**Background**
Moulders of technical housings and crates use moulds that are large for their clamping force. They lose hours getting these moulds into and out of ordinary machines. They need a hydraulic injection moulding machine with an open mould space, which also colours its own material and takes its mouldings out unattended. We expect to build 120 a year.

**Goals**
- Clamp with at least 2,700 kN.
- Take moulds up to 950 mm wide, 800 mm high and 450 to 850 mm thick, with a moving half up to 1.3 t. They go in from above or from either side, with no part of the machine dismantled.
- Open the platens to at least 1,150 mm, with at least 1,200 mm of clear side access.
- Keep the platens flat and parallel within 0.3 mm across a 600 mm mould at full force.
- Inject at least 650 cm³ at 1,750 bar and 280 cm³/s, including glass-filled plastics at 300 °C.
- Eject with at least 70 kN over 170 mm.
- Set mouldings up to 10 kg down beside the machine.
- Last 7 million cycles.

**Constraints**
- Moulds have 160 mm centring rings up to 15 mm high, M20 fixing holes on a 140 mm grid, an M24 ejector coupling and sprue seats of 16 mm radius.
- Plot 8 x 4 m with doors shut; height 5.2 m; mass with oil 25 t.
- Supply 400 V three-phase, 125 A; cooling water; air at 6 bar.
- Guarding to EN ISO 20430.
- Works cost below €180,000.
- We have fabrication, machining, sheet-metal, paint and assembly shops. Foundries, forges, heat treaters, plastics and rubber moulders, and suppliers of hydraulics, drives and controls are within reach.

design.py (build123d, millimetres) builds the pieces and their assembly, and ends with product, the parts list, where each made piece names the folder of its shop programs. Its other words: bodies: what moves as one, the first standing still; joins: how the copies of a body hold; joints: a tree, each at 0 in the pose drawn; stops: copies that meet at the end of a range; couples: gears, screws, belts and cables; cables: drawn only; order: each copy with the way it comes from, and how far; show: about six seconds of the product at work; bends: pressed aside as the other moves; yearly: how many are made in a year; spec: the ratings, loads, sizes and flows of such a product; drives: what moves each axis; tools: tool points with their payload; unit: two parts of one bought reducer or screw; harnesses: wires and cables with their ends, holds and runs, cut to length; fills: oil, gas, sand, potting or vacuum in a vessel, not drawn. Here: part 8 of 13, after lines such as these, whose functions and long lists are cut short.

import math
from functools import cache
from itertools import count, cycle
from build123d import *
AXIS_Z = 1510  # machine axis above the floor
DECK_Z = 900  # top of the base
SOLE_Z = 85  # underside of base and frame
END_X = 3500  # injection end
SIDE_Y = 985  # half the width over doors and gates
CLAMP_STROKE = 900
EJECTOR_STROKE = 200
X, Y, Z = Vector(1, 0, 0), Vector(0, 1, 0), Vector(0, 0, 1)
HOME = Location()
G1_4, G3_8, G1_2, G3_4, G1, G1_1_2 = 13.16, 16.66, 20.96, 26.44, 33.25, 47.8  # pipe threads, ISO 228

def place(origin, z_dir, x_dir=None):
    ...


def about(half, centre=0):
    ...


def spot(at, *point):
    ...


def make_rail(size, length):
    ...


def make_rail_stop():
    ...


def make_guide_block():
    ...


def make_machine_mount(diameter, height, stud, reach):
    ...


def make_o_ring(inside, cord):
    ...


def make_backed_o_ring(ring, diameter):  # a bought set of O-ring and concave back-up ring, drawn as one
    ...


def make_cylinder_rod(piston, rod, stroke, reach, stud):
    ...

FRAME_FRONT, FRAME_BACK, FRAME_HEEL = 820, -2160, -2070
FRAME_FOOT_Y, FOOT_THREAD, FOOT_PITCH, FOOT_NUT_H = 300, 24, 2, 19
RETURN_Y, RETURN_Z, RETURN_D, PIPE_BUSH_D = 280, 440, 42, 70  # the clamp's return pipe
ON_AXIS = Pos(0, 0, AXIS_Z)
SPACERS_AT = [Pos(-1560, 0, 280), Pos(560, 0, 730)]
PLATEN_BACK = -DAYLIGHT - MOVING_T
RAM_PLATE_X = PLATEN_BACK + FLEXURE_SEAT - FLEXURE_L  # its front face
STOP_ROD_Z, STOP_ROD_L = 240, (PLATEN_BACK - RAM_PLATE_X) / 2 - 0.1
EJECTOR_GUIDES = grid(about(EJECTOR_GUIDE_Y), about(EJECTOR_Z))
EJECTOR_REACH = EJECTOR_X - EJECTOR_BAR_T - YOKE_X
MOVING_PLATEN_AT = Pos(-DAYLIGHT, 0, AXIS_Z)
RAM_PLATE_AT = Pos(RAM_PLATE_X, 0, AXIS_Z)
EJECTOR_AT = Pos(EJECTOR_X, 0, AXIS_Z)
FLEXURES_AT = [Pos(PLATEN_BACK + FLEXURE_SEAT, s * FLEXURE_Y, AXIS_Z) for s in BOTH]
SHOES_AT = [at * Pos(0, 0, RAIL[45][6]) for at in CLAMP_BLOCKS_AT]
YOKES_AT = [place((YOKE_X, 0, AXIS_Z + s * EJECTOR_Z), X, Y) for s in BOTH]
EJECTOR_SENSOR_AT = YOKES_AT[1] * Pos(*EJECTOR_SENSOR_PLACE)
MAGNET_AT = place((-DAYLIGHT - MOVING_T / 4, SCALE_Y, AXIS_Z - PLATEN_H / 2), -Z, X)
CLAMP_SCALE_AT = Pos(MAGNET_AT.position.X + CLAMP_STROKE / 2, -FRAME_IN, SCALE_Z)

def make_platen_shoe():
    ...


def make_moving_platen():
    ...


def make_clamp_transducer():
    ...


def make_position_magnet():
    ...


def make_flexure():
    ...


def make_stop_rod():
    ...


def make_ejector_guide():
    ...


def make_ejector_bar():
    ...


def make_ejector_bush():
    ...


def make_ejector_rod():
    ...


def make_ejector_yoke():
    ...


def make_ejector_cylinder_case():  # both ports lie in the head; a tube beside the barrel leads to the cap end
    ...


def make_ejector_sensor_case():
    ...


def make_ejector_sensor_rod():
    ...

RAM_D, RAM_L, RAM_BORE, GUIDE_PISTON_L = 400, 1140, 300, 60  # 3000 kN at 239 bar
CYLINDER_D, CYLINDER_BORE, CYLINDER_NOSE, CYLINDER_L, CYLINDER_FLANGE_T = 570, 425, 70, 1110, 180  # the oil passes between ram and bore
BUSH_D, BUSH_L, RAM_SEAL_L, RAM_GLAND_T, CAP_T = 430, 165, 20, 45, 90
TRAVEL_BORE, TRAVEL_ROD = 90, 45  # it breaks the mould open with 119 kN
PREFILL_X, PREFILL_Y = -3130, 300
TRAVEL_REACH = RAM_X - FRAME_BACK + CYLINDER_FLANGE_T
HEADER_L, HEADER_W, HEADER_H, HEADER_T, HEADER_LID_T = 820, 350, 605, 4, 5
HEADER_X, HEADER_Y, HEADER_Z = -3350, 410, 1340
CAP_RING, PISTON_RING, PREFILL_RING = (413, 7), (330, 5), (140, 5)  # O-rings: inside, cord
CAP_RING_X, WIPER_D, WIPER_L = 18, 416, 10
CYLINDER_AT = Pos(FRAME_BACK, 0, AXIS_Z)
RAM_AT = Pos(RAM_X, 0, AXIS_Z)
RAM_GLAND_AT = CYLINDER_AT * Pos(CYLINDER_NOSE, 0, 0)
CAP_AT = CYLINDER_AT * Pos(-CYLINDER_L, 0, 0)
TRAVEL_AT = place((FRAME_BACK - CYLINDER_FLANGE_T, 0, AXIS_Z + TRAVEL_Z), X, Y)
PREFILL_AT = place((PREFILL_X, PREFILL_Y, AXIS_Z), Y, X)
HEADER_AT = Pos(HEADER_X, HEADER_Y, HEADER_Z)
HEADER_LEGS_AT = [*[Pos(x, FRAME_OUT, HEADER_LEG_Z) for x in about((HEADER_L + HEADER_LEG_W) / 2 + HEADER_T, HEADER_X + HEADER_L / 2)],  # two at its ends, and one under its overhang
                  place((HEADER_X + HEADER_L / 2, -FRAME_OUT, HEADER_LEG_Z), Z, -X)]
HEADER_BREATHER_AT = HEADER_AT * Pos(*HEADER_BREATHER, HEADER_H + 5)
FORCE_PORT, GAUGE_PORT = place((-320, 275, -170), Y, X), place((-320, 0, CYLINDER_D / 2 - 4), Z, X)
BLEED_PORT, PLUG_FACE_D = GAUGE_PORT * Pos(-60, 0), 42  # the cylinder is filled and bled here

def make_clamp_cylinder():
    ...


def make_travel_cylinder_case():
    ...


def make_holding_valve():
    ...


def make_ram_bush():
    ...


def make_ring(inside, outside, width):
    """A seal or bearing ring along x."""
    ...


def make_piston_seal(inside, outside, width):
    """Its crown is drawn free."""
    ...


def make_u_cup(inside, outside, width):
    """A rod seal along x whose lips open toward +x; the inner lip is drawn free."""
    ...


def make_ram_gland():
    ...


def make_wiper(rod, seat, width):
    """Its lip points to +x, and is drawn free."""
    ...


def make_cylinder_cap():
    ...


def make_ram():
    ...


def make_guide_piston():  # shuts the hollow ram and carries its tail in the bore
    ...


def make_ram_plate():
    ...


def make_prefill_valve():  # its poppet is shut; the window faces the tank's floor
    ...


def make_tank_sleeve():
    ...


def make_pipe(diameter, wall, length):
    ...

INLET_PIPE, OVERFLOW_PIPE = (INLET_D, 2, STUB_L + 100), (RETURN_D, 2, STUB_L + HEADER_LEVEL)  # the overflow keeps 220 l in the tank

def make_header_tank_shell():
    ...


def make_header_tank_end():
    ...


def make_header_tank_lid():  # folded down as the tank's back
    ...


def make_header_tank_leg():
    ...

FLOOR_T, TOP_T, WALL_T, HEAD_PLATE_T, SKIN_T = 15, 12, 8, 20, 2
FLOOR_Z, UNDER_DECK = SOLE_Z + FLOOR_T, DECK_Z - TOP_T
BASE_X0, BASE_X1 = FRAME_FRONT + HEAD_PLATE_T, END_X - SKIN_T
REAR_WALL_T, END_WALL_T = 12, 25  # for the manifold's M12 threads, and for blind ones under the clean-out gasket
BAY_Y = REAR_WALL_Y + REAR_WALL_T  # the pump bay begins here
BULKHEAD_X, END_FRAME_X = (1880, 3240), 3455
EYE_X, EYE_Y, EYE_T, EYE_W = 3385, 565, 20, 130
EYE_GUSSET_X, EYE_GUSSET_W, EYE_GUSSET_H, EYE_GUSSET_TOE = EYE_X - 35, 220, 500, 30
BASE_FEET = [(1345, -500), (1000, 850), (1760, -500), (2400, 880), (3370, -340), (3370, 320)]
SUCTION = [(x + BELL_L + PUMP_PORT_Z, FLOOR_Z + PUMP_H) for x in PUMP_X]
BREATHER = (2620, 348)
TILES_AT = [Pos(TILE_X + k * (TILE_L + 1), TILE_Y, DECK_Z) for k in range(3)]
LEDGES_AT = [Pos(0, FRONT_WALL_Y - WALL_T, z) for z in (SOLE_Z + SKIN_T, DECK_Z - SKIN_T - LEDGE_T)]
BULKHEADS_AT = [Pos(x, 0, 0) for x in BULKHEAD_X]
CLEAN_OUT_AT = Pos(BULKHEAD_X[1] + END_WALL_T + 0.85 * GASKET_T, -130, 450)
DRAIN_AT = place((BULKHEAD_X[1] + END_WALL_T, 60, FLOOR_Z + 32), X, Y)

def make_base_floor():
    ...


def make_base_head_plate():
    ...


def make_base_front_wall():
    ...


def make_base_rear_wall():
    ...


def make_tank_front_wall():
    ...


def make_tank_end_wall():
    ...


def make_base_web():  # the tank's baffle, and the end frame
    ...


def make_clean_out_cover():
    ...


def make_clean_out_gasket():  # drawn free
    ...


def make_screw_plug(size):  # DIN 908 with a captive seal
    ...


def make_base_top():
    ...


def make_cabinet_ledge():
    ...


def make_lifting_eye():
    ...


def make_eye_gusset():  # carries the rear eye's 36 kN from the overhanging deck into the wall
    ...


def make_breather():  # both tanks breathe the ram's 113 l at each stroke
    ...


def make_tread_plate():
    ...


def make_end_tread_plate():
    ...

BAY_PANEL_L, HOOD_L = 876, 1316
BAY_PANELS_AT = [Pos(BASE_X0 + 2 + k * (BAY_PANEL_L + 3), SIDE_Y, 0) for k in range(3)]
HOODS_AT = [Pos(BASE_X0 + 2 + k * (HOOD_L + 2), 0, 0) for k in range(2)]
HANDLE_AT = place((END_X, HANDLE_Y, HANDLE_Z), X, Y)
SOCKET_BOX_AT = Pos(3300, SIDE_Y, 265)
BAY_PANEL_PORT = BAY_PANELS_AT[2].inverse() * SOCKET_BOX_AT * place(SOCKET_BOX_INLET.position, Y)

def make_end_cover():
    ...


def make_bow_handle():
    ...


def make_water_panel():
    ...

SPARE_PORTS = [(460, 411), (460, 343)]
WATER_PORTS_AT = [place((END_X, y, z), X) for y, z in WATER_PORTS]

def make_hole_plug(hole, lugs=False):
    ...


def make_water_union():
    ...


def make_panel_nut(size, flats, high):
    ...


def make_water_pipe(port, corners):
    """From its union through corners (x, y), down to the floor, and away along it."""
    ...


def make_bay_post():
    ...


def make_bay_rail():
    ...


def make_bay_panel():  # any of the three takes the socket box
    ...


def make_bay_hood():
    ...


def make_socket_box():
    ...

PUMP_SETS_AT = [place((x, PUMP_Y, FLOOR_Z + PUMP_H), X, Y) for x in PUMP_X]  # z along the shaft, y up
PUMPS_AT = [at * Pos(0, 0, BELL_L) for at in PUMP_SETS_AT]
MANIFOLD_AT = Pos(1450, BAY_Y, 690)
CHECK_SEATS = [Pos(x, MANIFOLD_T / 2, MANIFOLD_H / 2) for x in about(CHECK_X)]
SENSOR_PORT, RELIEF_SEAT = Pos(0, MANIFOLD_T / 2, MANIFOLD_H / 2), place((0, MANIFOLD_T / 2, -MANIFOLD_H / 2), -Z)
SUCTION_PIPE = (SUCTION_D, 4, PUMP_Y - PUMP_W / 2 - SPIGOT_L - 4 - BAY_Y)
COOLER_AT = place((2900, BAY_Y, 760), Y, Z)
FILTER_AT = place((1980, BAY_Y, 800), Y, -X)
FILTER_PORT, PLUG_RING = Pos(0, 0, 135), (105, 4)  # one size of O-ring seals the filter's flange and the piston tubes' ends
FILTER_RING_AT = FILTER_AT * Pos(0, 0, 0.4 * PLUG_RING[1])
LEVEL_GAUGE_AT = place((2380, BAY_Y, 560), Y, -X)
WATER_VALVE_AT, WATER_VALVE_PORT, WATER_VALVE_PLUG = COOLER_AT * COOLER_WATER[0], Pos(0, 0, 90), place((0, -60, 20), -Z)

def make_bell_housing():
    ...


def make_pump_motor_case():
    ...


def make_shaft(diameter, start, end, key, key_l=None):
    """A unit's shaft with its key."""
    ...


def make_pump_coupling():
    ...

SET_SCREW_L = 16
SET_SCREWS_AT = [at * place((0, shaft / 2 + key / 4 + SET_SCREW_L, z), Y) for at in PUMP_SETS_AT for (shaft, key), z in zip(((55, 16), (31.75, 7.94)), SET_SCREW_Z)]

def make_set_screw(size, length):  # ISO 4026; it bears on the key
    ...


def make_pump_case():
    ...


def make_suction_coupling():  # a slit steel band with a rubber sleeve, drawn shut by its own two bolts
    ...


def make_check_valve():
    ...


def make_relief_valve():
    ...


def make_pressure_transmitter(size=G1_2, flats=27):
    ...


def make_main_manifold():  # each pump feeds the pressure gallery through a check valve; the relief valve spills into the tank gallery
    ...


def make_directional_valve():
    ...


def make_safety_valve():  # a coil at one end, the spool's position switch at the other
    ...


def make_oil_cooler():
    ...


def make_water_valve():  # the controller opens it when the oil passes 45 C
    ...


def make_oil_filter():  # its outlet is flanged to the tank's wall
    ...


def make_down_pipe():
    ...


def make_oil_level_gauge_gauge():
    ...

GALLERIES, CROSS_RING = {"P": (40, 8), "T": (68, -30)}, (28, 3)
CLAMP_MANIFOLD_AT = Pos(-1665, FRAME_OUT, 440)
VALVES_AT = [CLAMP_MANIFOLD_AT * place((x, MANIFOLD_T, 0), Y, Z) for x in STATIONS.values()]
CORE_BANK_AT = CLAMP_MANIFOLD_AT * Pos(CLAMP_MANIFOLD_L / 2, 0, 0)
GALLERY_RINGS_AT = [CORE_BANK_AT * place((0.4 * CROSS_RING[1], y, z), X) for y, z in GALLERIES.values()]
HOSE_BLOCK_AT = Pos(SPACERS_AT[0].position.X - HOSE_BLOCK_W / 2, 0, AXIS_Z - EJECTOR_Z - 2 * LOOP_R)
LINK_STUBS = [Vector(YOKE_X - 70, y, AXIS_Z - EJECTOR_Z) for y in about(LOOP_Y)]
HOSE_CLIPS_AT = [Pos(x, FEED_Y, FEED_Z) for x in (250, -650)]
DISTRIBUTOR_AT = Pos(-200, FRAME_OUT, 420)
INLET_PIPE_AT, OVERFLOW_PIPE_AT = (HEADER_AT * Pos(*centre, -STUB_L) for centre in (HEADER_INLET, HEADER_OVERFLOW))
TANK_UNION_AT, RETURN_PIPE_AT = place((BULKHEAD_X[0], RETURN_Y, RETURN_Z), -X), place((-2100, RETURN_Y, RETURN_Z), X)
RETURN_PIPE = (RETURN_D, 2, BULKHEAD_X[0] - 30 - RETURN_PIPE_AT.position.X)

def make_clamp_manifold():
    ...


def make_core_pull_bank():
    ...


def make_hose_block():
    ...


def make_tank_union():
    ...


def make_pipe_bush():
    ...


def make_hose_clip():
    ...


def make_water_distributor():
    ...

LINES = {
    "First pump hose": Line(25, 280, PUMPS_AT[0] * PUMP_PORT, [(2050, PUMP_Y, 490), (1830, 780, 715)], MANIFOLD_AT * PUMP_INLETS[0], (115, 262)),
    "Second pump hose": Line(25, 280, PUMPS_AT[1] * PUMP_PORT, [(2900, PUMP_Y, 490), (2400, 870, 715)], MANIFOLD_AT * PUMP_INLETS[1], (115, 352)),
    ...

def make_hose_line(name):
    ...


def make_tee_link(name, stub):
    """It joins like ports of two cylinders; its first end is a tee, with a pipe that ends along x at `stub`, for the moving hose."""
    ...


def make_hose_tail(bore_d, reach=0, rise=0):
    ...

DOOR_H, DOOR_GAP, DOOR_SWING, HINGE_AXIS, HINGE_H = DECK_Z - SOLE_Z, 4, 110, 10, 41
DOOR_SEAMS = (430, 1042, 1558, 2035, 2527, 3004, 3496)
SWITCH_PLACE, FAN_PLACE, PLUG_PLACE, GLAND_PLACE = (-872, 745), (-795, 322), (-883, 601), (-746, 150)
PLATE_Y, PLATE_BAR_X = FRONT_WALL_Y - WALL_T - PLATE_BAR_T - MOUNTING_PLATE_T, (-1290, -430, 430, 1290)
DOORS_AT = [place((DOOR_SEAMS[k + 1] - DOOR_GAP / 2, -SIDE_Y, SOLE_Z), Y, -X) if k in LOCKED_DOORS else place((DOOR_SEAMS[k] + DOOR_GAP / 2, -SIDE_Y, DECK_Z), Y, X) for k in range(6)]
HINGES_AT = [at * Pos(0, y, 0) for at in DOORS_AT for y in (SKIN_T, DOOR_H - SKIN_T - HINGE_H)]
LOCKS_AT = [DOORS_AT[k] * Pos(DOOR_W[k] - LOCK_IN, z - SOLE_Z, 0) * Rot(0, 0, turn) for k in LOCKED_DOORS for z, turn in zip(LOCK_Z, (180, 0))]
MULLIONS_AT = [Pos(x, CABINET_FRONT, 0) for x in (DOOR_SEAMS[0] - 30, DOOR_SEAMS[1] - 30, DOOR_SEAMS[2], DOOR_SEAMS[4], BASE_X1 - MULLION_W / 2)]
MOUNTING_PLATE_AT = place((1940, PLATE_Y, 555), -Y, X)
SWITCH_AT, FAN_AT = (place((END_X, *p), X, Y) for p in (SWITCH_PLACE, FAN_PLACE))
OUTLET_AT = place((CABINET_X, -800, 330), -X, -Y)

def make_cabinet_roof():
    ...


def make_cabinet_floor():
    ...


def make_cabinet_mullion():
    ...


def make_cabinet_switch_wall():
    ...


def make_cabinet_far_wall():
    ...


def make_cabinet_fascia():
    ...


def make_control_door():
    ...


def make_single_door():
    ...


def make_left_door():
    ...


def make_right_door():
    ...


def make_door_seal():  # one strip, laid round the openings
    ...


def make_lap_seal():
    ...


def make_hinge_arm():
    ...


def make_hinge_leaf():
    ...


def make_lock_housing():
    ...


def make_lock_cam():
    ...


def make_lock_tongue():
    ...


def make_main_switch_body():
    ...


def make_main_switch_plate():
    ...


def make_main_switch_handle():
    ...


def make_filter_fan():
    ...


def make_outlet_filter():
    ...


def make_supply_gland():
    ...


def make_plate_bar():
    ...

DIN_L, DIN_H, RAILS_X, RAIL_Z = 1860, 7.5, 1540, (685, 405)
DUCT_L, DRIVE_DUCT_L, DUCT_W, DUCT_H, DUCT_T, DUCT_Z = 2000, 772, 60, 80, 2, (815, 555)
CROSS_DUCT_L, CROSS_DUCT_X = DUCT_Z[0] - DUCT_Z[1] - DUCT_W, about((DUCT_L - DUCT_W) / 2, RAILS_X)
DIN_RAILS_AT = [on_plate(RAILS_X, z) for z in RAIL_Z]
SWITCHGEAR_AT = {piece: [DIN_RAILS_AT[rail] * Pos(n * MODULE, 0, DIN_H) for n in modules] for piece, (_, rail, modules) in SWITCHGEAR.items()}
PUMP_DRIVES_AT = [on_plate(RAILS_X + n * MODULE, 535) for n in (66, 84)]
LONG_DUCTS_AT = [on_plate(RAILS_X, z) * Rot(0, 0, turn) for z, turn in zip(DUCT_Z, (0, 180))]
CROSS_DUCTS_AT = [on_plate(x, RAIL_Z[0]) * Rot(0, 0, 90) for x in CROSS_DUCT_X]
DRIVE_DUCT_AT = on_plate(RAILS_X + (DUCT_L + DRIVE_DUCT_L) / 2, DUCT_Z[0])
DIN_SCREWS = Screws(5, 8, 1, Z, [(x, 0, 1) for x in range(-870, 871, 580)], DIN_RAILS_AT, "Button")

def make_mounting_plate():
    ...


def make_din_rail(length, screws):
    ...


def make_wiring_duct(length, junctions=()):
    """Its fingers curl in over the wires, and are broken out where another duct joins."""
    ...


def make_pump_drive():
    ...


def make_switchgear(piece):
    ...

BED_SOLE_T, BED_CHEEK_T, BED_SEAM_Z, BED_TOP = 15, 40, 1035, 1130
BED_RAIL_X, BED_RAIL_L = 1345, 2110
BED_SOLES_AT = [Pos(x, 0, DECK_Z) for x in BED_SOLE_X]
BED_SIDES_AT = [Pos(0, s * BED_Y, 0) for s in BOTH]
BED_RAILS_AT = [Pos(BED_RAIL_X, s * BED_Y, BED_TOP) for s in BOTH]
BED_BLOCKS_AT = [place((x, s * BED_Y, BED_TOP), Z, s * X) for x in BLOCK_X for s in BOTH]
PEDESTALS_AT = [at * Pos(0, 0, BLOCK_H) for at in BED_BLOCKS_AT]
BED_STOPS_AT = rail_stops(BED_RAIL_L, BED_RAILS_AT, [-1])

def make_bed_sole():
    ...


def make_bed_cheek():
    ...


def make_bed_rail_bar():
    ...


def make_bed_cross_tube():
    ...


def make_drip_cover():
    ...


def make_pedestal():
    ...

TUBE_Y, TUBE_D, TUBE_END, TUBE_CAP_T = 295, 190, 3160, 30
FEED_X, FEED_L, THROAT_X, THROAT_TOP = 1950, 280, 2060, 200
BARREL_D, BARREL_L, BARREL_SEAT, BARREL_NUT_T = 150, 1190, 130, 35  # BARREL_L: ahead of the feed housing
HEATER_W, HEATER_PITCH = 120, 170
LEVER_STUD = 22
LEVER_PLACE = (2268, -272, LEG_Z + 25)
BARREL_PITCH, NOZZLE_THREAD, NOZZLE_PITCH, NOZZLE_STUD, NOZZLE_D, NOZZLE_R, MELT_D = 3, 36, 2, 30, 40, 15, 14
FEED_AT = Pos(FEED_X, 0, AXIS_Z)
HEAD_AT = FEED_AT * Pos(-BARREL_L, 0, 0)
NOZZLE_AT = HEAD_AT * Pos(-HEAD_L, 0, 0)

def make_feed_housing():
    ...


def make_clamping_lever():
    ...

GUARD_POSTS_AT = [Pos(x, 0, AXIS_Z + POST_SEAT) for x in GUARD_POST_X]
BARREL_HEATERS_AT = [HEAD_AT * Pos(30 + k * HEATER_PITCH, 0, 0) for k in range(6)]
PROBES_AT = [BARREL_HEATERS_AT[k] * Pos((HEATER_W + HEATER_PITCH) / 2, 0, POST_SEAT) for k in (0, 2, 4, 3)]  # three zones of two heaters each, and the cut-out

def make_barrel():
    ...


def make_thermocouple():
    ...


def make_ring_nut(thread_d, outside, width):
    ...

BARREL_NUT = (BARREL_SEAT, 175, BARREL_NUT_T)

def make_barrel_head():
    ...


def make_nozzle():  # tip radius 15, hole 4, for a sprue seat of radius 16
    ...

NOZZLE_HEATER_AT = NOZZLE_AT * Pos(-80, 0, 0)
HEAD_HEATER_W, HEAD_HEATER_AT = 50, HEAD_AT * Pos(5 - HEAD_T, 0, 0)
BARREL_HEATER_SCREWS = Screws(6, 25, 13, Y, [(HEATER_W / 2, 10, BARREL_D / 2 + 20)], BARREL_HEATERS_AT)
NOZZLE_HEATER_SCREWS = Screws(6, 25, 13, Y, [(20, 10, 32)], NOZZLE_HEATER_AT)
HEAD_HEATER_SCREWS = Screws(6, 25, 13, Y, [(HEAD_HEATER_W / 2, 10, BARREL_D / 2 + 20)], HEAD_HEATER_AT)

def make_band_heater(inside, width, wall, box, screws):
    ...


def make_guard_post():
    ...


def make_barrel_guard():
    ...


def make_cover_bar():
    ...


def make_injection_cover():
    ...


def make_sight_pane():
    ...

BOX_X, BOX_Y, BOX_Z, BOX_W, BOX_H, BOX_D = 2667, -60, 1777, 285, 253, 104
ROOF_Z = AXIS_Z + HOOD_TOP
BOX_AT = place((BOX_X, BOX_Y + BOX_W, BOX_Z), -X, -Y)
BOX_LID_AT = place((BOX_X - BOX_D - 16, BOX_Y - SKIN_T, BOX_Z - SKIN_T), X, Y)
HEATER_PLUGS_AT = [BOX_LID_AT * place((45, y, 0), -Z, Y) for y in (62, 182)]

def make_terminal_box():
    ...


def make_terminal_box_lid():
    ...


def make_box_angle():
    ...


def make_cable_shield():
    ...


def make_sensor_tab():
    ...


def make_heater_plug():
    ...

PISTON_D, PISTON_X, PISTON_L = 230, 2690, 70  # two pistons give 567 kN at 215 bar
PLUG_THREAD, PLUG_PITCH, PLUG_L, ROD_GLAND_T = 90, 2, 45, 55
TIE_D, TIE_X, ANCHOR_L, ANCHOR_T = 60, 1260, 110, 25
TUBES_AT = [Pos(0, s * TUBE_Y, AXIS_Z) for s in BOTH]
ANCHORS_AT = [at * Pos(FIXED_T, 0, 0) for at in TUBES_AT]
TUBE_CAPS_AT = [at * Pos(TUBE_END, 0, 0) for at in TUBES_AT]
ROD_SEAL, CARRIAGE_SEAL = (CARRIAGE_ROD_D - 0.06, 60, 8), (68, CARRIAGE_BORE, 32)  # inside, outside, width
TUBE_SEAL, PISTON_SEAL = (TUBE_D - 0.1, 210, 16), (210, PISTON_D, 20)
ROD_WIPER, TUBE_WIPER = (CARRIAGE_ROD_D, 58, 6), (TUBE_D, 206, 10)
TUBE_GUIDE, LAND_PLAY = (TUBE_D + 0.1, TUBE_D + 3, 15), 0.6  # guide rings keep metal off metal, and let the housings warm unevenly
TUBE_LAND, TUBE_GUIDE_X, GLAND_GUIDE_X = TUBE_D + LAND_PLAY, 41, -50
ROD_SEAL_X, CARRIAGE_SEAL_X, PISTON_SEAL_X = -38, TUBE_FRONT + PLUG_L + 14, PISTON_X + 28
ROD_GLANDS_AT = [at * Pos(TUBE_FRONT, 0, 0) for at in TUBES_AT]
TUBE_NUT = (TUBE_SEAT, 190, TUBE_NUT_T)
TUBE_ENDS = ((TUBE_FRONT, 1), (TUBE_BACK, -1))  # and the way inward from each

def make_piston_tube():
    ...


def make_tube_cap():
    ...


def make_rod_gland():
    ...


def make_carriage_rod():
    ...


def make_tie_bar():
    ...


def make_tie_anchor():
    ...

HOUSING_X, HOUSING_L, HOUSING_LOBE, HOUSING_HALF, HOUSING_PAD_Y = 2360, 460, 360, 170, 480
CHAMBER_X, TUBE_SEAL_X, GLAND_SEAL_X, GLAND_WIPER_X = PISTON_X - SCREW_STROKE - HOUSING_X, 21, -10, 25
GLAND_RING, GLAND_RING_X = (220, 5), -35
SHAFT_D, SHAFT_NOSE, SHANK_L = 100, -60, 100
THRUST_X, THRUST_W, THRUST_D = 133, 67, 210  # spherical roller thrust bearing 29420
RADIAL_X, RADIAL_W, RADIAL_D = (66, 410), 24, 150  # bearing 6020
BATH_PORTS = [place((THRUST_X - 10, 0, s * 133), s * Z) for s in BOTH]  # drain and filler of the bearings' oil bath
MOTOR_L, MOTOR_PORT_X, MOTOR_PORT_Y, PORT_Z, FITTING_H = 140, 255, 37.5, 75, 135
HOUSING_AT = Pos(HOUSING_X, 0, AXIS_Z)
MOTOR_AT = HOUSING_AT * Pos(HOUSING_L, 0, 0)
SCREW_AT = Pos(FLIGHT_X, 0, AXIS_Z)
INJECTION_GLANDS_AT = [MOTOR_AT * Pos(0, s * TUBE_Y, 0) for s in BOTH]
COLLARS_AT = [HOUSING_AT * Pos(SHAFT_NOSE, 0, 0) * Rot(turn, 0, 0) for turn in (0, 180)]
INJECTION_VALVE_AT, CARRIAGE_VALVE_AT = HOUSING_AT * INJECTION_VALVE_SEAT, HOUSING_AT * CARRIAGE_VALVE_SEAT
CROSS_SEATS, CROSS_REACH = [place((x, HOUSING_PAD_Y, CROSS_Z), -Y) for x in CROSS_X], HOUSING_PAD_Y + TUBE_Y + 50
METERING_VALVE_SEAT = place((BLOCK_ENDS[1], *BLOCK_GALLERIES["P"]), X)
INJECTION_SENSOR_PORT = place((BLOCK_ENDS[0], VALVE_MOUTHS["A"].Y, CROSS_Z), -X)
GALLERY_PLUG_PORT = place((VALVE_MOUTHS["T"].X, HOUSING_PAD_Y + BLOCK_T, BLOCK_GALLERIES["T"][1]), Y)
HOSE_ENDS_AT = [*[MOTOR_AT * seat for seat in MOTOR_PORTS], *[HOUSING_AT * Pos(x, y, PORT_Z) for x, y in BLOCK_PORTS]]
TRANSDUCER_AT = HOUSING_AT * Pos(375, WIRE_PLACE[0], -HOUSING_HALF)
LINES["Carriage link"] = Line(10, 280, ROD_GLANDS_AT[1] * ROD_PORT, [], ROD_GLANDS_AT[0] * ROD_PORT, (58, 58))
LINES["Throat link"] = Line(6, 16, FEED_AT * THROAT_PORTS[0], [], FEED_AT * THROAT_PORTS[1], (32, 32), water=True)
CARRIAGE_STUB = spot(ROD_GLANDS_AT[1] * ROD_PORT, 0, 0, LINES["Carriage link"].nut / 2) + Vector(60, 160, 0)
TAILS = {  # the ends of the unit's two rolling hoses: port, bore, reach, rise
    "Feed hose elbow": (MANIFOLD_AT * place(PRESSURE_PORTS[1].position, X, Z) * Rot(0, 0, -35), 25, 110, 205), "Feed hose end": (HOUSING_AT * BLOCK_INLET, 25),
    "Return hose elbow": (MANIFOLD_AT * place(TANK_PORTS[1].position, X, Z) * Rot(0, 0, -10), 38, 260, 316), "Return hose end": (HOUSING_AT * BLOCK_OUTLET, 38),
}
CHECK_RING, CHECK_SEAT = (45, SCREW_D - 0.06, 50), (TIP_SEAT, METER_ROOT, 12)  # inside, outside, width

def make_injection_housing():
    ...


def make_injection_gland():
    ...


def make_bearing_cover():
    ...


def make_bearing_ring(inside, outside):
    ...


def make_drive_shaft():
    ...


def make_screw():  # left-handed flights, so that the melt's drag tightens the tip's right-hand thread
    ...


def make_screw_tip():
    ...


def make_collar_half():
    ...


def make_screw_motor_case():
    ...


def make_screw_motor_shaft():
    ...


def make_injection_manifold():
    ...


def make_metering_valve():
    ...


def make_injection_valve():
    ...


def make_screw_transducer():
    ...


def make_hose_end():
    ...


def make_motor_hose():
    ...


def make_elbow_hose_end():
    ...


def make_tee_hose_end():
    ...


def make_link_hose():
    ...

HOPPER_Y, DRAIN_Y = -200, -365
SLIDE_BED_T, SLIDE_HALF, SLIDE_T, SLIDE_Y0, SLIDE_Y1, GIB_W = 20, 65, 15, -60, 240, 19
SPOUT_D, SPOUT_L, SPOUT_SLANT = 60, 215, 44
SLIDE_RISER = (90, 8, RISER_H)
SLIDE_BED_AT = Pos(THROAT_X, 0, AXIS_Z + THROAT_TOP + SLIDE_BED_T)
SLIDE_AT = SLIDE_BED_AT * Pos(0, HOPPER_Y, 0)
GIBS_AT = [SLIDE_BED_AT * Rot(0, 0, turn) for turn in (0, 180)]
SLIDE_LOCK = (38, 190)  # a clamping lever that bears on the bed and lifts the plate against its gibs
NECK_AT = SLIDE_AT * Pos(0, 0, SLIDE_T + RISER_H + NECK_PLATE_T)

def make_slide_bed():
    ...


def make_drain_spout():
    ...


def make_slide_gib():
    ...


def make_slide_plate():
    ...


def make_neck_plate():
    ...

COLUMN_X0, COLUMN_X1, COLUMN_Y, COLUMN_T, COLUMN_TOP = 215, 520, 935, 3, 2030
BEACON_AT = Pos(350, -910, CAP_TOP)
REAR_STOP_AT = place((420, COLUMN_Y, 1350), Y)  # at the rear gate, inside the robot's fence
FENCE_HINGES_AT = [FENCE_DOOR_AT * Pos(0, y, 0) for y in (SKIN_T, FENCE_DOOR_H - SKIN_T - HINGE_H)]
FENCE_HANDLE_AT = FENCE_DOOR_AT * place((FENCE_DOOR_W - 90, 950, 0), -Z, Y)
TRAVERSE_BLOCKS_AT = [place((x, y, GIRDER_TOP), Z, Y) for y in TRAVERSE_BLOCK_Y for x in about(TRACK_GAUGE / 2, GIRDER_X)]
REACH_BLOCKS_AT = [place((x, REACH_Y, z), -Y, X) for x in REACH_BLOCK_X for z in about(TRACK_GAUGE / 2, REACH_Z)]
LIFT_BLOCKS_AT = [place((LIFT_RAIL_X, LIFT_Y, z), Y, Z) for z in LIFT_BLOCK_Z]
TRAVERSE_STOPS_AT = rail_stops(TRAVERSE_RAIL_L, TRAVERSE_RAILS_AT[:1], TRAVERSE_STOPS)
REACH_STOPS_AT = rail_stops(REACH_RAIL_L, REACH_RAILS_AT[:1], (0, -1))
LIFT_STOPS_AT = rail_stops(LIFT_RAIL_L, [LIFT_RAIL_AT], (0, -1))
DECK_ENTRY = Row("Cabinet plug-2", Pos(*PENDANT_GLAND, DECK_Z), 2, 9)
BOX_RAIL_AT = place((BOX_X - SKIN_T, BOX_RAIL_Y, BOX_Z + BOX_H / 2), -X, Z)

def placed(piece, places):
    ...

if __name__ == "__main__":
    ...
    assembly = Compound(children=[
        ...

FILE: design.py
        *placed(make_platen_shoe(), SHOES_AT),  # Platen shoe
        MOVING_PLATEN_AT * make_moving_platen(),  # Moving platen-1
        *placed(make_flexure(), FLEXURES_AT),  # Flexure

        *placed(make_stop_rod(), [place((PLATEN_BACK, 0, AXIS_Z + STOP_ROD_Z), -X), place((RAM_PLATE_X, 0, AXIS_Z + STOP_ROD_Z), X)]),  # Stop rod
        *placed(make_ejector_guide(), [place((PLATEN_BACK, y, AXIS_Z + z), -X) for y, z in EJECTOR_GUIDES]),  # Ejector guide
        EJECTOR_AT * make_ejector_bar(),  # Ejector bar-1
        *placed(make_ejector_bush(), [EJECTOR_AT * Pos(0, y, z) for y, z in EJECTOR_GUIDES]),  # Ejector bush
        EJECTOR_AT * make_ejector_rod(),  # Ejector rod-1
        *placed(make_ejector_yoke(), YOKES_AT),  # Ejector yoke
        *placed(make_ejector_cylinder_case(), YOKES_AT),  # Ejector cylinder case
        *placed(make_cylinder_rod(50, 28, EJECTOR_STROKE, EJECTOR_REACH, 20), YOKES_AT),  # Ejector cylinder rod
        EJECTOR_SENSOR_AT * make_ejector_sensor_case(),  # Ejector sensor case-1
        EJECTOR_SENSOR_AT * make_ejector_sensor_rod(),  # Ejector sensor rod-1
        CLAMP_SCALE_AT * make_clamp_transducer(),  # Clamp transducer-1
        MAGNET_AT * make_position_magnet(),  # Position magnet-1
        CYLINDER_AT * make_clamp_cylinder(),  # Clamp cylinder-1
        RAM_GLAND_AT * Pos(-RAM_SEAL_L, 0, 0) * make_ram_bush(),  # Ram bush-1
        RAM_GLAND_AT * Rot(0, 0, 180) * make_u_cup(RAM_D - 0.1, BUSH_D, RAM_SEAL_L),  # Ram seal-1
        RAM_GLAND_AT * make_ram_gland(),  # Ram gland-1
        CAP_AT * make_cylinder_cap(),  # Cylinder cap-1
        RAM_AT * make_ram(),  # Ram-1
        RAM_AT * Pos(-RAM_L, 0, 0) * make_guide_piston(),  # Guide piston-1
        RAM_PLATE_AT * make_ram_plate(),  # Ram plate-1
        TRAVEL_AT * make_travel_cylinder_case(),  # Travel cylinder case-1
        TRAVEL_AT * make_cylinder_rod(TRAVEL_BORE, TRAVEL_ROD, CLAMP_STROKE, TRAVEL_REACH, 36),  # Travel cylinder rod-1
        PREFILL_AT * make_prefill_valve(),  # Prefill valve-1
        PREFILL_AT * Pos(0, 0, 0.4 * PREFILL_RING[1]) * make_o_ring(*PREFILL_RING),  # Prefill O-ring-1
        CAP_AT * place((CAP_RING_X, 0, 0), -X) * make_backed_o_ring(CAP_RING, CYLINDER_BORE),  # Cap O-ring-1
        RAM_AT * place((-RAM_L - 0.4 * PISTON_RING[1], 0, 0), X) * make_o_ring(*PISTON_RING),  # Piston O-ring-1
        RAM_GLAND_AT * Pos(RAM_GLAND_T - WIPER_L, 0, 0) * make_wiper(RAM_D, WIPER_D, WIPER_L),  # Ram wiper-1
        CYLINDER_AT * FORCE_PORT * make_holding_valve(),  # Holding valve-1
        PREFILL_AT * Pos(0, 0, HEADER_Y - PREFILL_Y) * make_tank_sleeve(),  # Tank sleeve-1
        INLET_PIPE_AT * make_pipe(*INLET_PIPE),  # Inlet pipe-1
        OVERFLOW_PIPE_AT * make_pipe(*OVERFLOW_PIPE),  # Overflow pipe-1
        HEADER_AT * make_header_tank_shell(),  # Header tank shell-1
        *placed(make_header_tank_end(), [HEADER_AT * Pos(x, 0, 0) for x in (-HEADER_T, HEADER_L)]),  # Header tank end
        HEADER_AT * Pos(0, 0, HEADER_H) * make_header_tank_lid(),  # Header tank lid-1
        *placed(make_header_tank_leg(), HEADER_LEGS_AT),  # Header tank leg
        HOME * make_base_floor(),  # Base floor-1
        HOME * make_base_head_plate(),  # Base head plate-1
        HOME * make_base_front_wall(),  # Base front wall-1
        HOME * make_base_rear_wall(),  # Base rear wall-1
        BULKHEADS_AT[0] * make_tank_front_wall(),  # Tank front wall-1
        BULKHEADS_AT[1] * make_tank_end_wall(),  # Tank end wall-1
        *placed(make_base_web(), [Pos(x, 0, 0) for x in (sum(BULKHEAD_X) / 2, END_FRAME_X)]),  # Base web
        CLEAN_OUT_AT * make_clean_out_cover(),  # Clean-out cover-1
        CLEAN_OUT_AT * make_clean_out_gasket(),  # Clean-out gasket-1
        *placed(make_screw_plug(G1), [DRAIN_AT, *[HOUSING_AT * seat for seat in (GALLERY_PLUG_PORT, *BATH_PORTS)], CYLINDER_AT * BLEED_PORT]),  # Screw plug
        LEVEL_GAUGE_AT * make_oil_level_gauge_gauge(),  # Level gauge-1
        HOME * make_base_top(),  # Base top-1
        *placed(make_cabinet_ledge(), LEDGES_AT),  # Cabinet ledge
        *placed(make_lifting_eye(), [Pos(EYE_X, y, DECK_Z) for y in about(EYE_Y)]),  # Lifting eye
        Pos(EYE_GUSSET_X, BAY_Y, UNDER_DECK) * make_eye_gusset(),  # Eye gusset-1
        *placed(make_machine_mount(160, 62, FOOT_THREAD, 140), [Pos(x, y, 0) for x, y in BASE_FEET]),  # Base foot
        *placed(make_breather(), [Pos(*BREATHER, DECK_Z), HEADER_BREATHER_AT]),  # Breather
        *placed(make_tread_plate(), TILES_AT[:2]),  # Tread plate
        TILES_AT[2] * make_end_tread_plate(),  # End tread plate-1
        HOME * make_end_cover(),  # End cover-1
        *placed(make_bow_handle(), [HANDLE_AT, FENCE_HANDLE_AT]),  # Bow handle
        HOME * make_water_panel(),  # Water panel-1
        *placed(make_hole_plug(40, lugs=True), [place((END_X, y, z), X, Z) for y, z in SPARE_PORTS] + [at * BAY_PANEL_PORT for at in BAY_PANELS_AT[:2]]),  # Port plug
        *placed(make_water_union(), WATER_PORTS_AT),  # Water union
        *placed(make_panel_nut(33.25, 41, 8), [at * Pos(0, 0, -SKIN_T) for at in WATER_PORTS_AT]),  # Union nut
        HOME * make_water_pipe(0, [(3590, 470), (3590, 385)]),  # Cooling supply pipe-1
        HOME * make_water_pipe(1, [(3595, 470)]),  # Cooling return pipe-1
        HOME * make_water_pipe(2, [(3552, 455), (3552, 540), (3630, 540)]),  # Mould supply pipe-1
        HOME * make_water_pipe(3, [(3552, 455), (3552, 605), (3668, 605)]),  # Mould return pipe-1
        *placed(make_bay_post(), [Pos(at.position.X + BAY_PANEL_L / 2, SIDE_Y - SKIN_T, FLOOR_Z) for at in BAY_PANELS_AT]),  # Bay post
        HOME * make_bay_rail(),  # Bay rail-1
        *placed(make_bay_panel(), BAY_PANELS_AT),  # Bay panel
        *placed(make_bay_hood(), HOODS_AT),  # Bay hood
        SOCKET_BOX_AT * make_socket_box(),  # Socket box-1
        *placed(make_bell_housing(), PUMP_SETS_AT),  # Bell housing
        *placed(make_pump_motor_case(), PUMP_SETS_AT),  # Pump motor case
        *placed(make_shaft(55, -300, 116, 16), PUMP_SETS_AT),  # Pump motor shaft
        *placed(make_pump_coupling(), PUMP_SETS_AT),  # Pump coupling
        *placed(make_pump_case(), PUMPS_AT),  # Pump case
        *placed(make_shaft(31.75, 150, -56, 7.94), PUMPS_AT),  # Pump shaft
        *placed(make_set_screw(8, SET_SCREW_L), SET_SCREWS_AT),  # Set screw
        *placed(make_pipe(*SUCTION_PIPE), [place((x, BAY_Y, z), Y) for x, z in SUCTION]),  # Suction pipe
        *placed(make_suction_coupling(), [Pos(x, BAY_Y + SUCTION_PIPE[2] + 2, z) for x, z in SUCTION]),  # Suction coupling
        MANIFOLD_AT * make_main_manifold(),  # Main manifold-1
        VALVES_AT[0] * make_safety_valve(),  # Safety valve-1
        *placed(make_directional_valve(), [*VALVES_AT[1:], CARRIAGE_VALVE_AT]),  # Directional valve
        COOLER_AT * make_oil_cooler(),  # Oil cooler-1
        WATER_VALVE_AT * make_water_valve(),  # Water valve-1
        FILTER_AT * make_oil_filter(),  # Oil filter-1
        Pos(spot(FILTER_AT, 0, 0, -REAR_WALL_T)) * make_down_pipe(),  # Down pipe-1
        *placed(make_check_valve(), [MANIFOLD_AT * seat for seat in CHECK_SEATS]),  # Check valve
        MANIFOLD_AT * RELIEF_SEAT * make_relief_valve(),  # Relief valve-1
        *placed(make_pressure_transmitter(), [MANIFOLD_AT * SENSOR_PORT, CYLINDER_AT * GAUGE_PORT, HOUSING_AT * INJECTION_SENSOR_PORT]),  # Pressure transmitter
        CLAMP_MANIFOLD_AT * make_clamp_manifold(),  # Clamp manifold-1
        CORE_BANK_AT * make_core_pull_bank(),  # Core pull bank-1
        HOSE_BLOCK_AT * make_hose_block(),  # Hose block-1
        RETURN_PIPE_AT * make_pipe(*RETURN_PIPE),  # Return pipe-1
        TANK_UNION_AT * make_tank_union(),  # Tank union-1
        *placed(make_pipe_bush(), [place((x, RETURN_Y, RETURN_Z), X) for x in (SPACERS_AT[0].position.X, FRAME_FRONT)]),  # Pipe bush
        *placed(make_hose_clip(), HOSE_CLIPS_AT),  # Hose clip
        DISTRIBUTOR_AT * make_water_distributor(),  # Water distributor-1
        LINES["First pump hose"].at * make_hose_line("First pump hose"),  # First pump hose-1
        LINES["Second pump hose"].at * make_hose_line("Second pump hose"),  # Second pump hose-1
        LINES["Cooler hose"].at * make_hose_line("Cooler hose"),  # Cooler hose-1
        LINES["Filter hose"].at * make_hose_line("Filter hose"),  # Filter hose-1
        LINES["Clamp feed hose"].at * make_hose_line("Clamp feed hose"),  # Clamp feed hose-1
        LINES["Closing hose"].at * make_hose_line("Closing hose"),  # Closing hose-1
        LINES["Opening hose"].at * make_hose_line("Opening hose"),  # Opening hose-1
        LINES["Force hose"].at * make_hose_line("Force hose"),  # Force hose-1
        LINES["Pilot hose"].at * make_hose_line("Pilot hose"),  # Pilot hose-1
        LINES["Clamp return hose"].at * make_hose_line("Clamp return hose"),  # Clamp return hose-1
        LINES["Overflow hose"].at * make_hose_line("Overflow hose"),  # Overflow hose-1
        LINES["Ejector forward hose"].at * make_hose_line("Ejector forward hose"),  # Ejector forward hose-1
        LINES["Ejector back hose"].at * make_hose_line("Ejector back hose"),  # Ejector back hose-1
        LINES["Cooling supply hose"].at * make_hose_line("Cooling supply hose"),  # Cooling supply hose-1
        LINES["Cooling return hose"].at * make_hose_line("Cooling return hose"),  # Cooling return hose-1
        LINES["Mould supply hose"].at * make_hose_line("Mould supply hose"),  # Mould supply hose-1
        LINES["Mould return hose"].at * make_hose_line("Mould return hose"),  # Mould return hose-1
        LINES["Ejector forward link"].at * make_tee_link("Ejector forward link", LINK_STUBS[0]),  # Ejector forward link-1
        LINES["Ejector back link"].at * make_tee_link("Ejector back link", LINK_STUBS[1]),  # Ejector back link-1
        HOME * make_cabinet_roof(),  # Cabinet roof-1
        HOME * make_cabinet_floor(),  # Cabinet floor-1
        *placed(make_cabinet_mullion(), MULLIONS_AT),  # Cabinet mullion
        HOME * make_cabinet_switch_wall(),  # Cabinet switch wall-1
        HOME * make_cabinet_far_wall(),  # Cabinet far wall-1
        place((DOOR_SEAMS[0] - DOOR_GAP / 2, -SIDE_Y, SOLE_Z), Y, -X) * make_cabinet_fascia(),  # Cabinet fascia-1
        DOORS_AT[0] * make_control_door(),  # Control door-1
        DOORS_AT[1] * make_single_door(),  # Single door-1
        *placed(make_left_door(), DOORS_AT[2::2]),  # Left door
        *placed(make_right_door(), DOORS_AT[3::2]),  # Right door
        HOME * make_door_seal(),  # Door seal-1
        *placed(make_lap_seal(), DOORS_AT[2::2]),  # Lap seal
        *placed(make_hinge_arm(), HINGES_AT + FENCE_HINGES_AT),  # Hinge arm
        *placed(make_hinge_leaf(), HINGES_AT + FENCE_HINGES_AT),  # Hinge leaf
        *placed(make_lock_housing(), LOCKS_AT),  # Lock housing
        *placed(make_lock_cam(), LOCKS_AT),  # Lock cam
        *placed(make_lock_tongue(), LOCKS_AT),  # Lock tongue
        *placed(make_panel_nut(22, 27, 5), [*[at * Pos(0, 0, SKIN_T + 5) for at in LOCKS_AT], BEACON_AT * Pos(0, 0, -SKIN_T), REAR_STOP_AT * Pos(0, 0, -COLUMN_T)]),  # Panel nut
        SWITCH_AT * make_main_switch_body(),  # Main switch body-1
        SWITCH_AT * make_main_switch_plate(),  # Main switch plate-1
        SWITCH_AT * make_main_switch_handle(),  # Main switch handle-1
        FAN_AT * make_filter_fan(),  # Filter fan-1
        OUTLET_AT * make_outlet_filter(),  # Outlet filter-1
        *placed(make_hole_plug(25), [place((END_X, *PLUG_PLACE), X), DECK_ENTRY.at]),  # Cabinet plug
        place((END_X, *GLAND_PLACE), X) * make_supply_gland(),  # Supply gland-1
        place((BASE_X1, *GLAND_PLACE), X) * make_panel_nut(40, 50, 7),  # Gland nut-1
        *placed(make_plate_bar(), [MOUNTING_PLATE_AT * Pos(x - PLATE_BAR_X[0], 0, 0) for x in PLATE_BAR_X]),  # Plate bar
        MOUNTING_PLATE_AT * make_mounting_plate(),  # Mounting plate-1
        *placed(make_din_rail(DIN_L, DIN_SCREWS), DIN_RAILS_AT),  # DIN rail
        *placed(make_wiring_duct(DUCT_L, CROSS_DUCT_X), LONG_DUCTS_AT),  # Long duct
        *placed(make_wiring_duct(CROSS_DUCT_L), CROSS_DUCTS_AT),  # Cross duct
        DRIVE_DUCT_AT * make_wiring_duct(DRIVE_DUCT_L),  # Drive duct-1
        *placed(make_pump_drive(), PUMP_DRIVES_AT),  # Pump drive
        *placed(make_switchgear("Power supply"), SWITCHGEAR_AT["Power supply"]),  # Power supply
        *placed(make_switchgear("Electronic fuse"), SWITCHGEAR_AT["Electronic fuse"]),  # Electronic fuse
        *placed(make_switchgear("Heater cut-out"), SWITCHGEAR_AT["Heater cut-out"]),  # Heater cut-out
        *placed(make_switchgear("Control breaker"), SWITCHGEAR_AT["Control breaker"]),  # Control breaker
        *placed(make_switchgear("Circuit breaker"), SWITCHGEAR_AT["Circuit breaker"]),  # Circuit breaker
        *placed(make_switchgear("Pump breaker"), SWITCHGEAR_AT["Pump breaker"]),  # Pump breaker
        *placed(make_switchgear("Contactor"), SWITCHGEAR_AT["Contactor"]),  # Contactor
        *placed(make_switchgear("Heater relay"), SWITCHGEAR_AT["Heater relay"]),  # Heater relay
        *placed(make_switchgear("Distribution block"), SWITCHGEAR_AT["Distribution block"]),  # Distribution block
        *placed(make_switchgear("Safety relay"), SWITCHGEAR_AT["Safety relay"]),  # Safety relay
        *placed(make_switchgear("Terminal row"), SWITCHGEAR_AT["Terminal row"] + [BOX_RAIL_AT * Pos(0, 0, DIN_H)]),  # Terminal row
        *placed(make_switchgear("Robot drive"), SWITCHGEAR_AT["Robot drive"]),  # Robot drive
        *placed(make_switchgear("Earth bar"), SWITCHGEAR_AT["Earth bar"]),  # Earth bar
        *placed(make_switchgear("Controller"), SWITCHGEAR_AT["Controller"]),  # Controller
        *placed(make_switchgear("Hot runner module"), SWITCHGEAR_AT["Hot runner module"]),  # Hot runner module
        *placed(make_bed_sole(), BED_SOLES_AT),  # Bed sole
        *placed(make_bed_cheek(), BED_SIDES_AT),  # Bed cheek
        *placed(make_bed_rail_bar(), BED_SIDES_AT),  # Bed rail bar
        *placed(make_bed_cross_tube(), [at * Pos(35, 0, BED_SOLE_T) for at in BED_SOLES_AT]),  # Bed cross tube
        HOME * make_drip_cover(),  # Drip cover-1
        *placed(make_rail(30, BED_RAIL_L), BED_RAILS_AT),  # Bed rail
        *placed(make_guide_block(), BED_BLOCKS_AT + TRAVERSE_BLOCKS_AT + REACH_BLOCKS_AT + LIFT_BLOCKS_AT),  # Guide block
        *placed(make_rail_stop(), BED_STOPS_AT + TRAVERSE_STOPS_AT + REACH_STOPS_AT + LIFT_STOPS_AT),  # Rail stop
        *placed(make_pedestal(), PEDESTALS_AT),  # Pedestal
        FEED_AT * make_feed_housing(),  # Feed housing-1
        *placed(make_clamping_lever(), [ON_AXIS * Pos(LEVER_PLACE), SLIDE_AT * place((*SLIDE_LOCK, LEVER_STUD), Z, Y)]),  # Clamping lever
        FEED_AT * make_barrel(),  # Barrel-1
        FEED_AT * Pos(FEED_L, 0, 0) * make_ring_nut(*BARREL_NUT),  # Barrel nut-1
        HEAD_AT * make_barrel_head(),  # Barrel head-1
        NOZZLE_AT * make_nozzle(),  # Nozzle-1
        *placed(make_band_heater(BARREL_D, HEATER_W, 12, 45, BARREL_HEATER_SCREWS), BARREL_HEATERS_AT),  # Barrel heater
        HEAD_HEATER_AT * make_band_heater(BARREL_D, HEAD_HEATER_W, 12, 45, HEAD_HEATER_SCREWS),  # Head heater-1
        NOZZLE_HEATER_AT * make_band_heater(NOZZLE_D, 40, 4, 24, NOZZLE_HEATER_SCREWS),  # Nozzle heater-1
        *placed(make_guard_post(), GUARD_POSTS_AT),  # Guard post
        *placed(make_thermocouple(), PROBES_AT),  # Thermocouple
        LINES["Throat link"].at * make_hose_line("Throat link"),  # Throat link-1
        ON_AXIS * make_barrel_guard(),  # Barrel guard-1
        ON_AXIS * make_cover_bar(),  # Cover bar-1
        ON_AXIS * make_injection_cover(),  # Injection cover-1
        ON_AXIS * make_sight_pane(),  # Sight pane-1
        BOX_AT * make_terminal_box(),  # Terminal box-1
        BOX_LID_AT * make_terminal_box_lid(),  # Terminal box lid-1
        HOME * make_box_angle(),  # Box angle-1
        Pos(BOX_X + 1, BOX_Y, ROOF_Z) * make_cable_shield(),  # Cable shield-1
        Pos(BOX_X - 8, BOX_Y + 8, BOX_Z + BOX_H) * make_sensor_tab(),  # Sensor tab-1
        *placed(make_heater_plug(), HEATER_PLUGS_AT),  # Heater plug
        *placed(make_u_cup(*ROD_SEAL), [at * Pos(ROD_SEAL_X, 0, 0) for at in ROD_GLANDS_AT]),  # Carriage rod seal
        *placed(make_wiper(*ROD_WIPER), [at * Pos(ROD_WIPER[2] - ROD_GLAND_T, 0, 0) * Rot(0, 0, 180) for at in ROD_GLANDS_AT]),  # Carriage rod wiper

        *placed(make_o_ring(*PLUG_RING), [at * place((end + inward * 0.4 * PLUG_RING[1], 0, 0), X) for end, inward in TUBE_ENDS for at in TUBES_AT] + [FILTER_RING_AT]),  # Tube O-ring
        *placed(make_wiper(*TUBE_WIPER), [at * Pos(HOUSING_X + x, 0, 0) * Rot(0, 0, turn) for x, turn in ((TUBE_WIPER[2], 180), (HOUSING_L + GLAND_WIPER_X, 0)) for at in TUBES_AT]),  # Tube wiper
        *placed(make_backed_o_ring(GLAND_RING, PISTON_D), [at * place((GLAND_RING_X, 0, 0), X) for at in INJECTION_GLANDS_AT]),  # Gland O-ring
        *placed(make_piston_seal(*CARRIAGE_SEAL), [at * Pos(CARRIAGE_SEAL_X, 0, 0) for at in TUBES_AT]),  # Carriage piston seal
        *placed(make_piston_seal(*PISTON_SEAL), [at * Pos(PISTON_SEAL_X, 0, 0) for at in TUBES_AT]),  # Injection piston seal
        *placed(make_ring(*TUBE_GUIDE), [*[at * Pos(HOUSING_X + TUBE_GUIDE_X, 0, 0) for at in TUBES_AT], *[at * Pos(GLAND_GUIDE_X, 0, 0) for at in INJECTION_GLANDS_AT]]),  # Tube guide ring
        *placed(make_u_cup(*TUBE_SEAL), [at * Pos(HOUSING_X + x, 0, 0) * Rot(0, 0, turn) for x, turn in ((TUBE_SEAL_X, 0), (HOUSING_L + GLAND_SEAL_X + TUBE_SEAL[2], 180)) for at in TUBES_AT]),  # Injection rod seal
        *placed(make_piston_tube(), TUBES_AT),  # Piston tube
        *placed(make_ring_nut(*TUBE_NUT), [at * Pos(FEED_X, 0, 0) * Rot(0, 0, 180) for at in TUBES_AT]),  # Tube nut
        *placed(make_tube_cap(), TUBE_CAPS_AT),  # Tube cap
        *placed(make_rod_gland(), ROD_GLANDS_AT),  # Rod gland
        LINES["Carriage link"].at * make_tee_link("Carriage link", CARRIAGE_STUB),  # Carriage link-1
        *placed(make_carriage_rod(), [at * Pos(TIE_X, 0, 0) for at in TUBES_AT]),  # Carriage rod
        *placed(make_tie_bar(), ANCHORS_AT),  # Tie bar
        *placed(make_tie_anchor(), ANCHORS_AT),  # Tie anchor
        HOUSING_AT * make_injection_housing(),  # Injection housing-1
        *placed(make_injection_gland(), INJECTION_GLANDS_AT),  # Injection gland
        HOUSING_AT * make_bearing_cover(),  # Bearing cover-1
        HOUSING_AT * Pos(RADIAL_X[0] - 15, 0, 0) * make_ring(SHAFT_D, 130, 12),  # Shaft seal-1
        *placed(make_bearing_ring(SHAFT_D, 116), [HOUSING_AT * Pos(x, 0, 0) * Rot(0, 90, 0) for x in RADIAL_X]),  # Radial inner ring
        *placed(make_bearing_ring(116.1, RADIAL_D), [HOUSING_AT * Pos(x, 0, 0) * Rot(0, 90, 0) for x in RADIAL_X]),  # Radial outer ring
        HOUSING_AT * Pos(THRUST_X, 0, 0) * make_ring(SHAFT_D, 190, 37),  # Thrust shaft washer-1
        HOUSING_AT * Pos(THRUST_X + 37, 0, 0) * make_ring(130, THRUST_D, THRUST_W - 37),  # Thrust housing washer-1
        HOUSING_AT * make_drive_shaft(),  # Drive shaft-1
        SCREW_AT * make_screw(),  # Screw-1
        SCREW_AT * make_screw_tip(),  # Screw tip-1
        SCREW_AT * Pos(-CHECK_SEAT[2] - CHECK_RING[2], 0, 0) * make_ring(*CHECK_RING),  # Check ring-1
        SCREW_AT * Pos(-CHECK_SEAT[2], 0, 0) * make_ring(*CHECK_SEAT),  # Check seat-1
        *placed(make_collar_half(), COLLARS_AT),  # Collar half
        MOTOR_AT * make_screw_motor_case(),  # Screw motor case-1
        MOTOR_AT * make_screw_motor_shaft(),  # Screw motor shaft-1
        HOUSING_AT * make_injection_manifold(),  # Injection manifold-1
        INJECTION_VALVE_AT * make_injection_valve(),  # Injection valve-1
        *placed(make_o_ring(*CROSS_RING), [HOUSING_AT * seat * Pos(0, 0, -0.4 * CROSS_RING[1]) for seat in CROSS_SEATS] + GALLERY_RINGS_AT),  # Manifold O-ring
        HOUSING_AT * METERING_VALVE_SEAT * make_metering_valve(),  # Metering valve-1
        TAILS["Feed hose elbow"][0] * make_hose_tail(*TAILS["Feed hose elbow"][1:]),  # Feed hose elbow-1
        TAILS["Feed hose end"][0] * make_hose_tail(*TAILS["Feed hose end"][1:]),  # Feed hose end-1
        TAILS["Return hose elbow"][0] * make_hose_tail(*TAILS["Return hose elbow"][1:]),  # Return hose elbow-1
        TAILS["Return hose end"][0] * make_hose_tail(*TAILS["Return hose end"][1:]),  # Return hose end-1
        TRANSDUCER_AT * make_screw_transducer(),  # Screw transducer-1
        *placed(make_hose_end(), HOSE_ENDS_AT),  # Hose end
        *placed(make_motor_hose(), [HOME, Pos(0, 2 * MOTOR_PORT_Y, 0)]),  # Motor hose
        TUBE_CAPS_AT[0] * make_elbow_hose_end(),  # Elbow hose end-1
        TUBE_CAPS_AT[1] * make_tee_hose_end(),  # Tee hose end-1
        Pos(TUBE_END, 0, AXIS_Z) * make_link_hose(),  # Link hose-1
        SLIDE_BED_AT * make_slide_bed(),  # Slide bed-1
        SLIDE_BED_AT * Pos(0, DRAIN_Y, -SLIDE_BED_T) * Rot(-SPOUT_SLANT, 0, 0) * make_drain_spout(),  # Drain spout-1
        *placed(make_slide_gib(), [Pos(0, -90, 0) * at for at in GIBS_AT]),  # Slide gib
        SLIDE_AT * make_slide_plate(),  # Slide plate-1
        SLIDE_AT * Pos(0, 0, SLIDE_T) * make_pipe(*SLIDE_RISER),  # Slide riser-1
        NECK_AT * make_neck_plate(),  # Neck plate-1
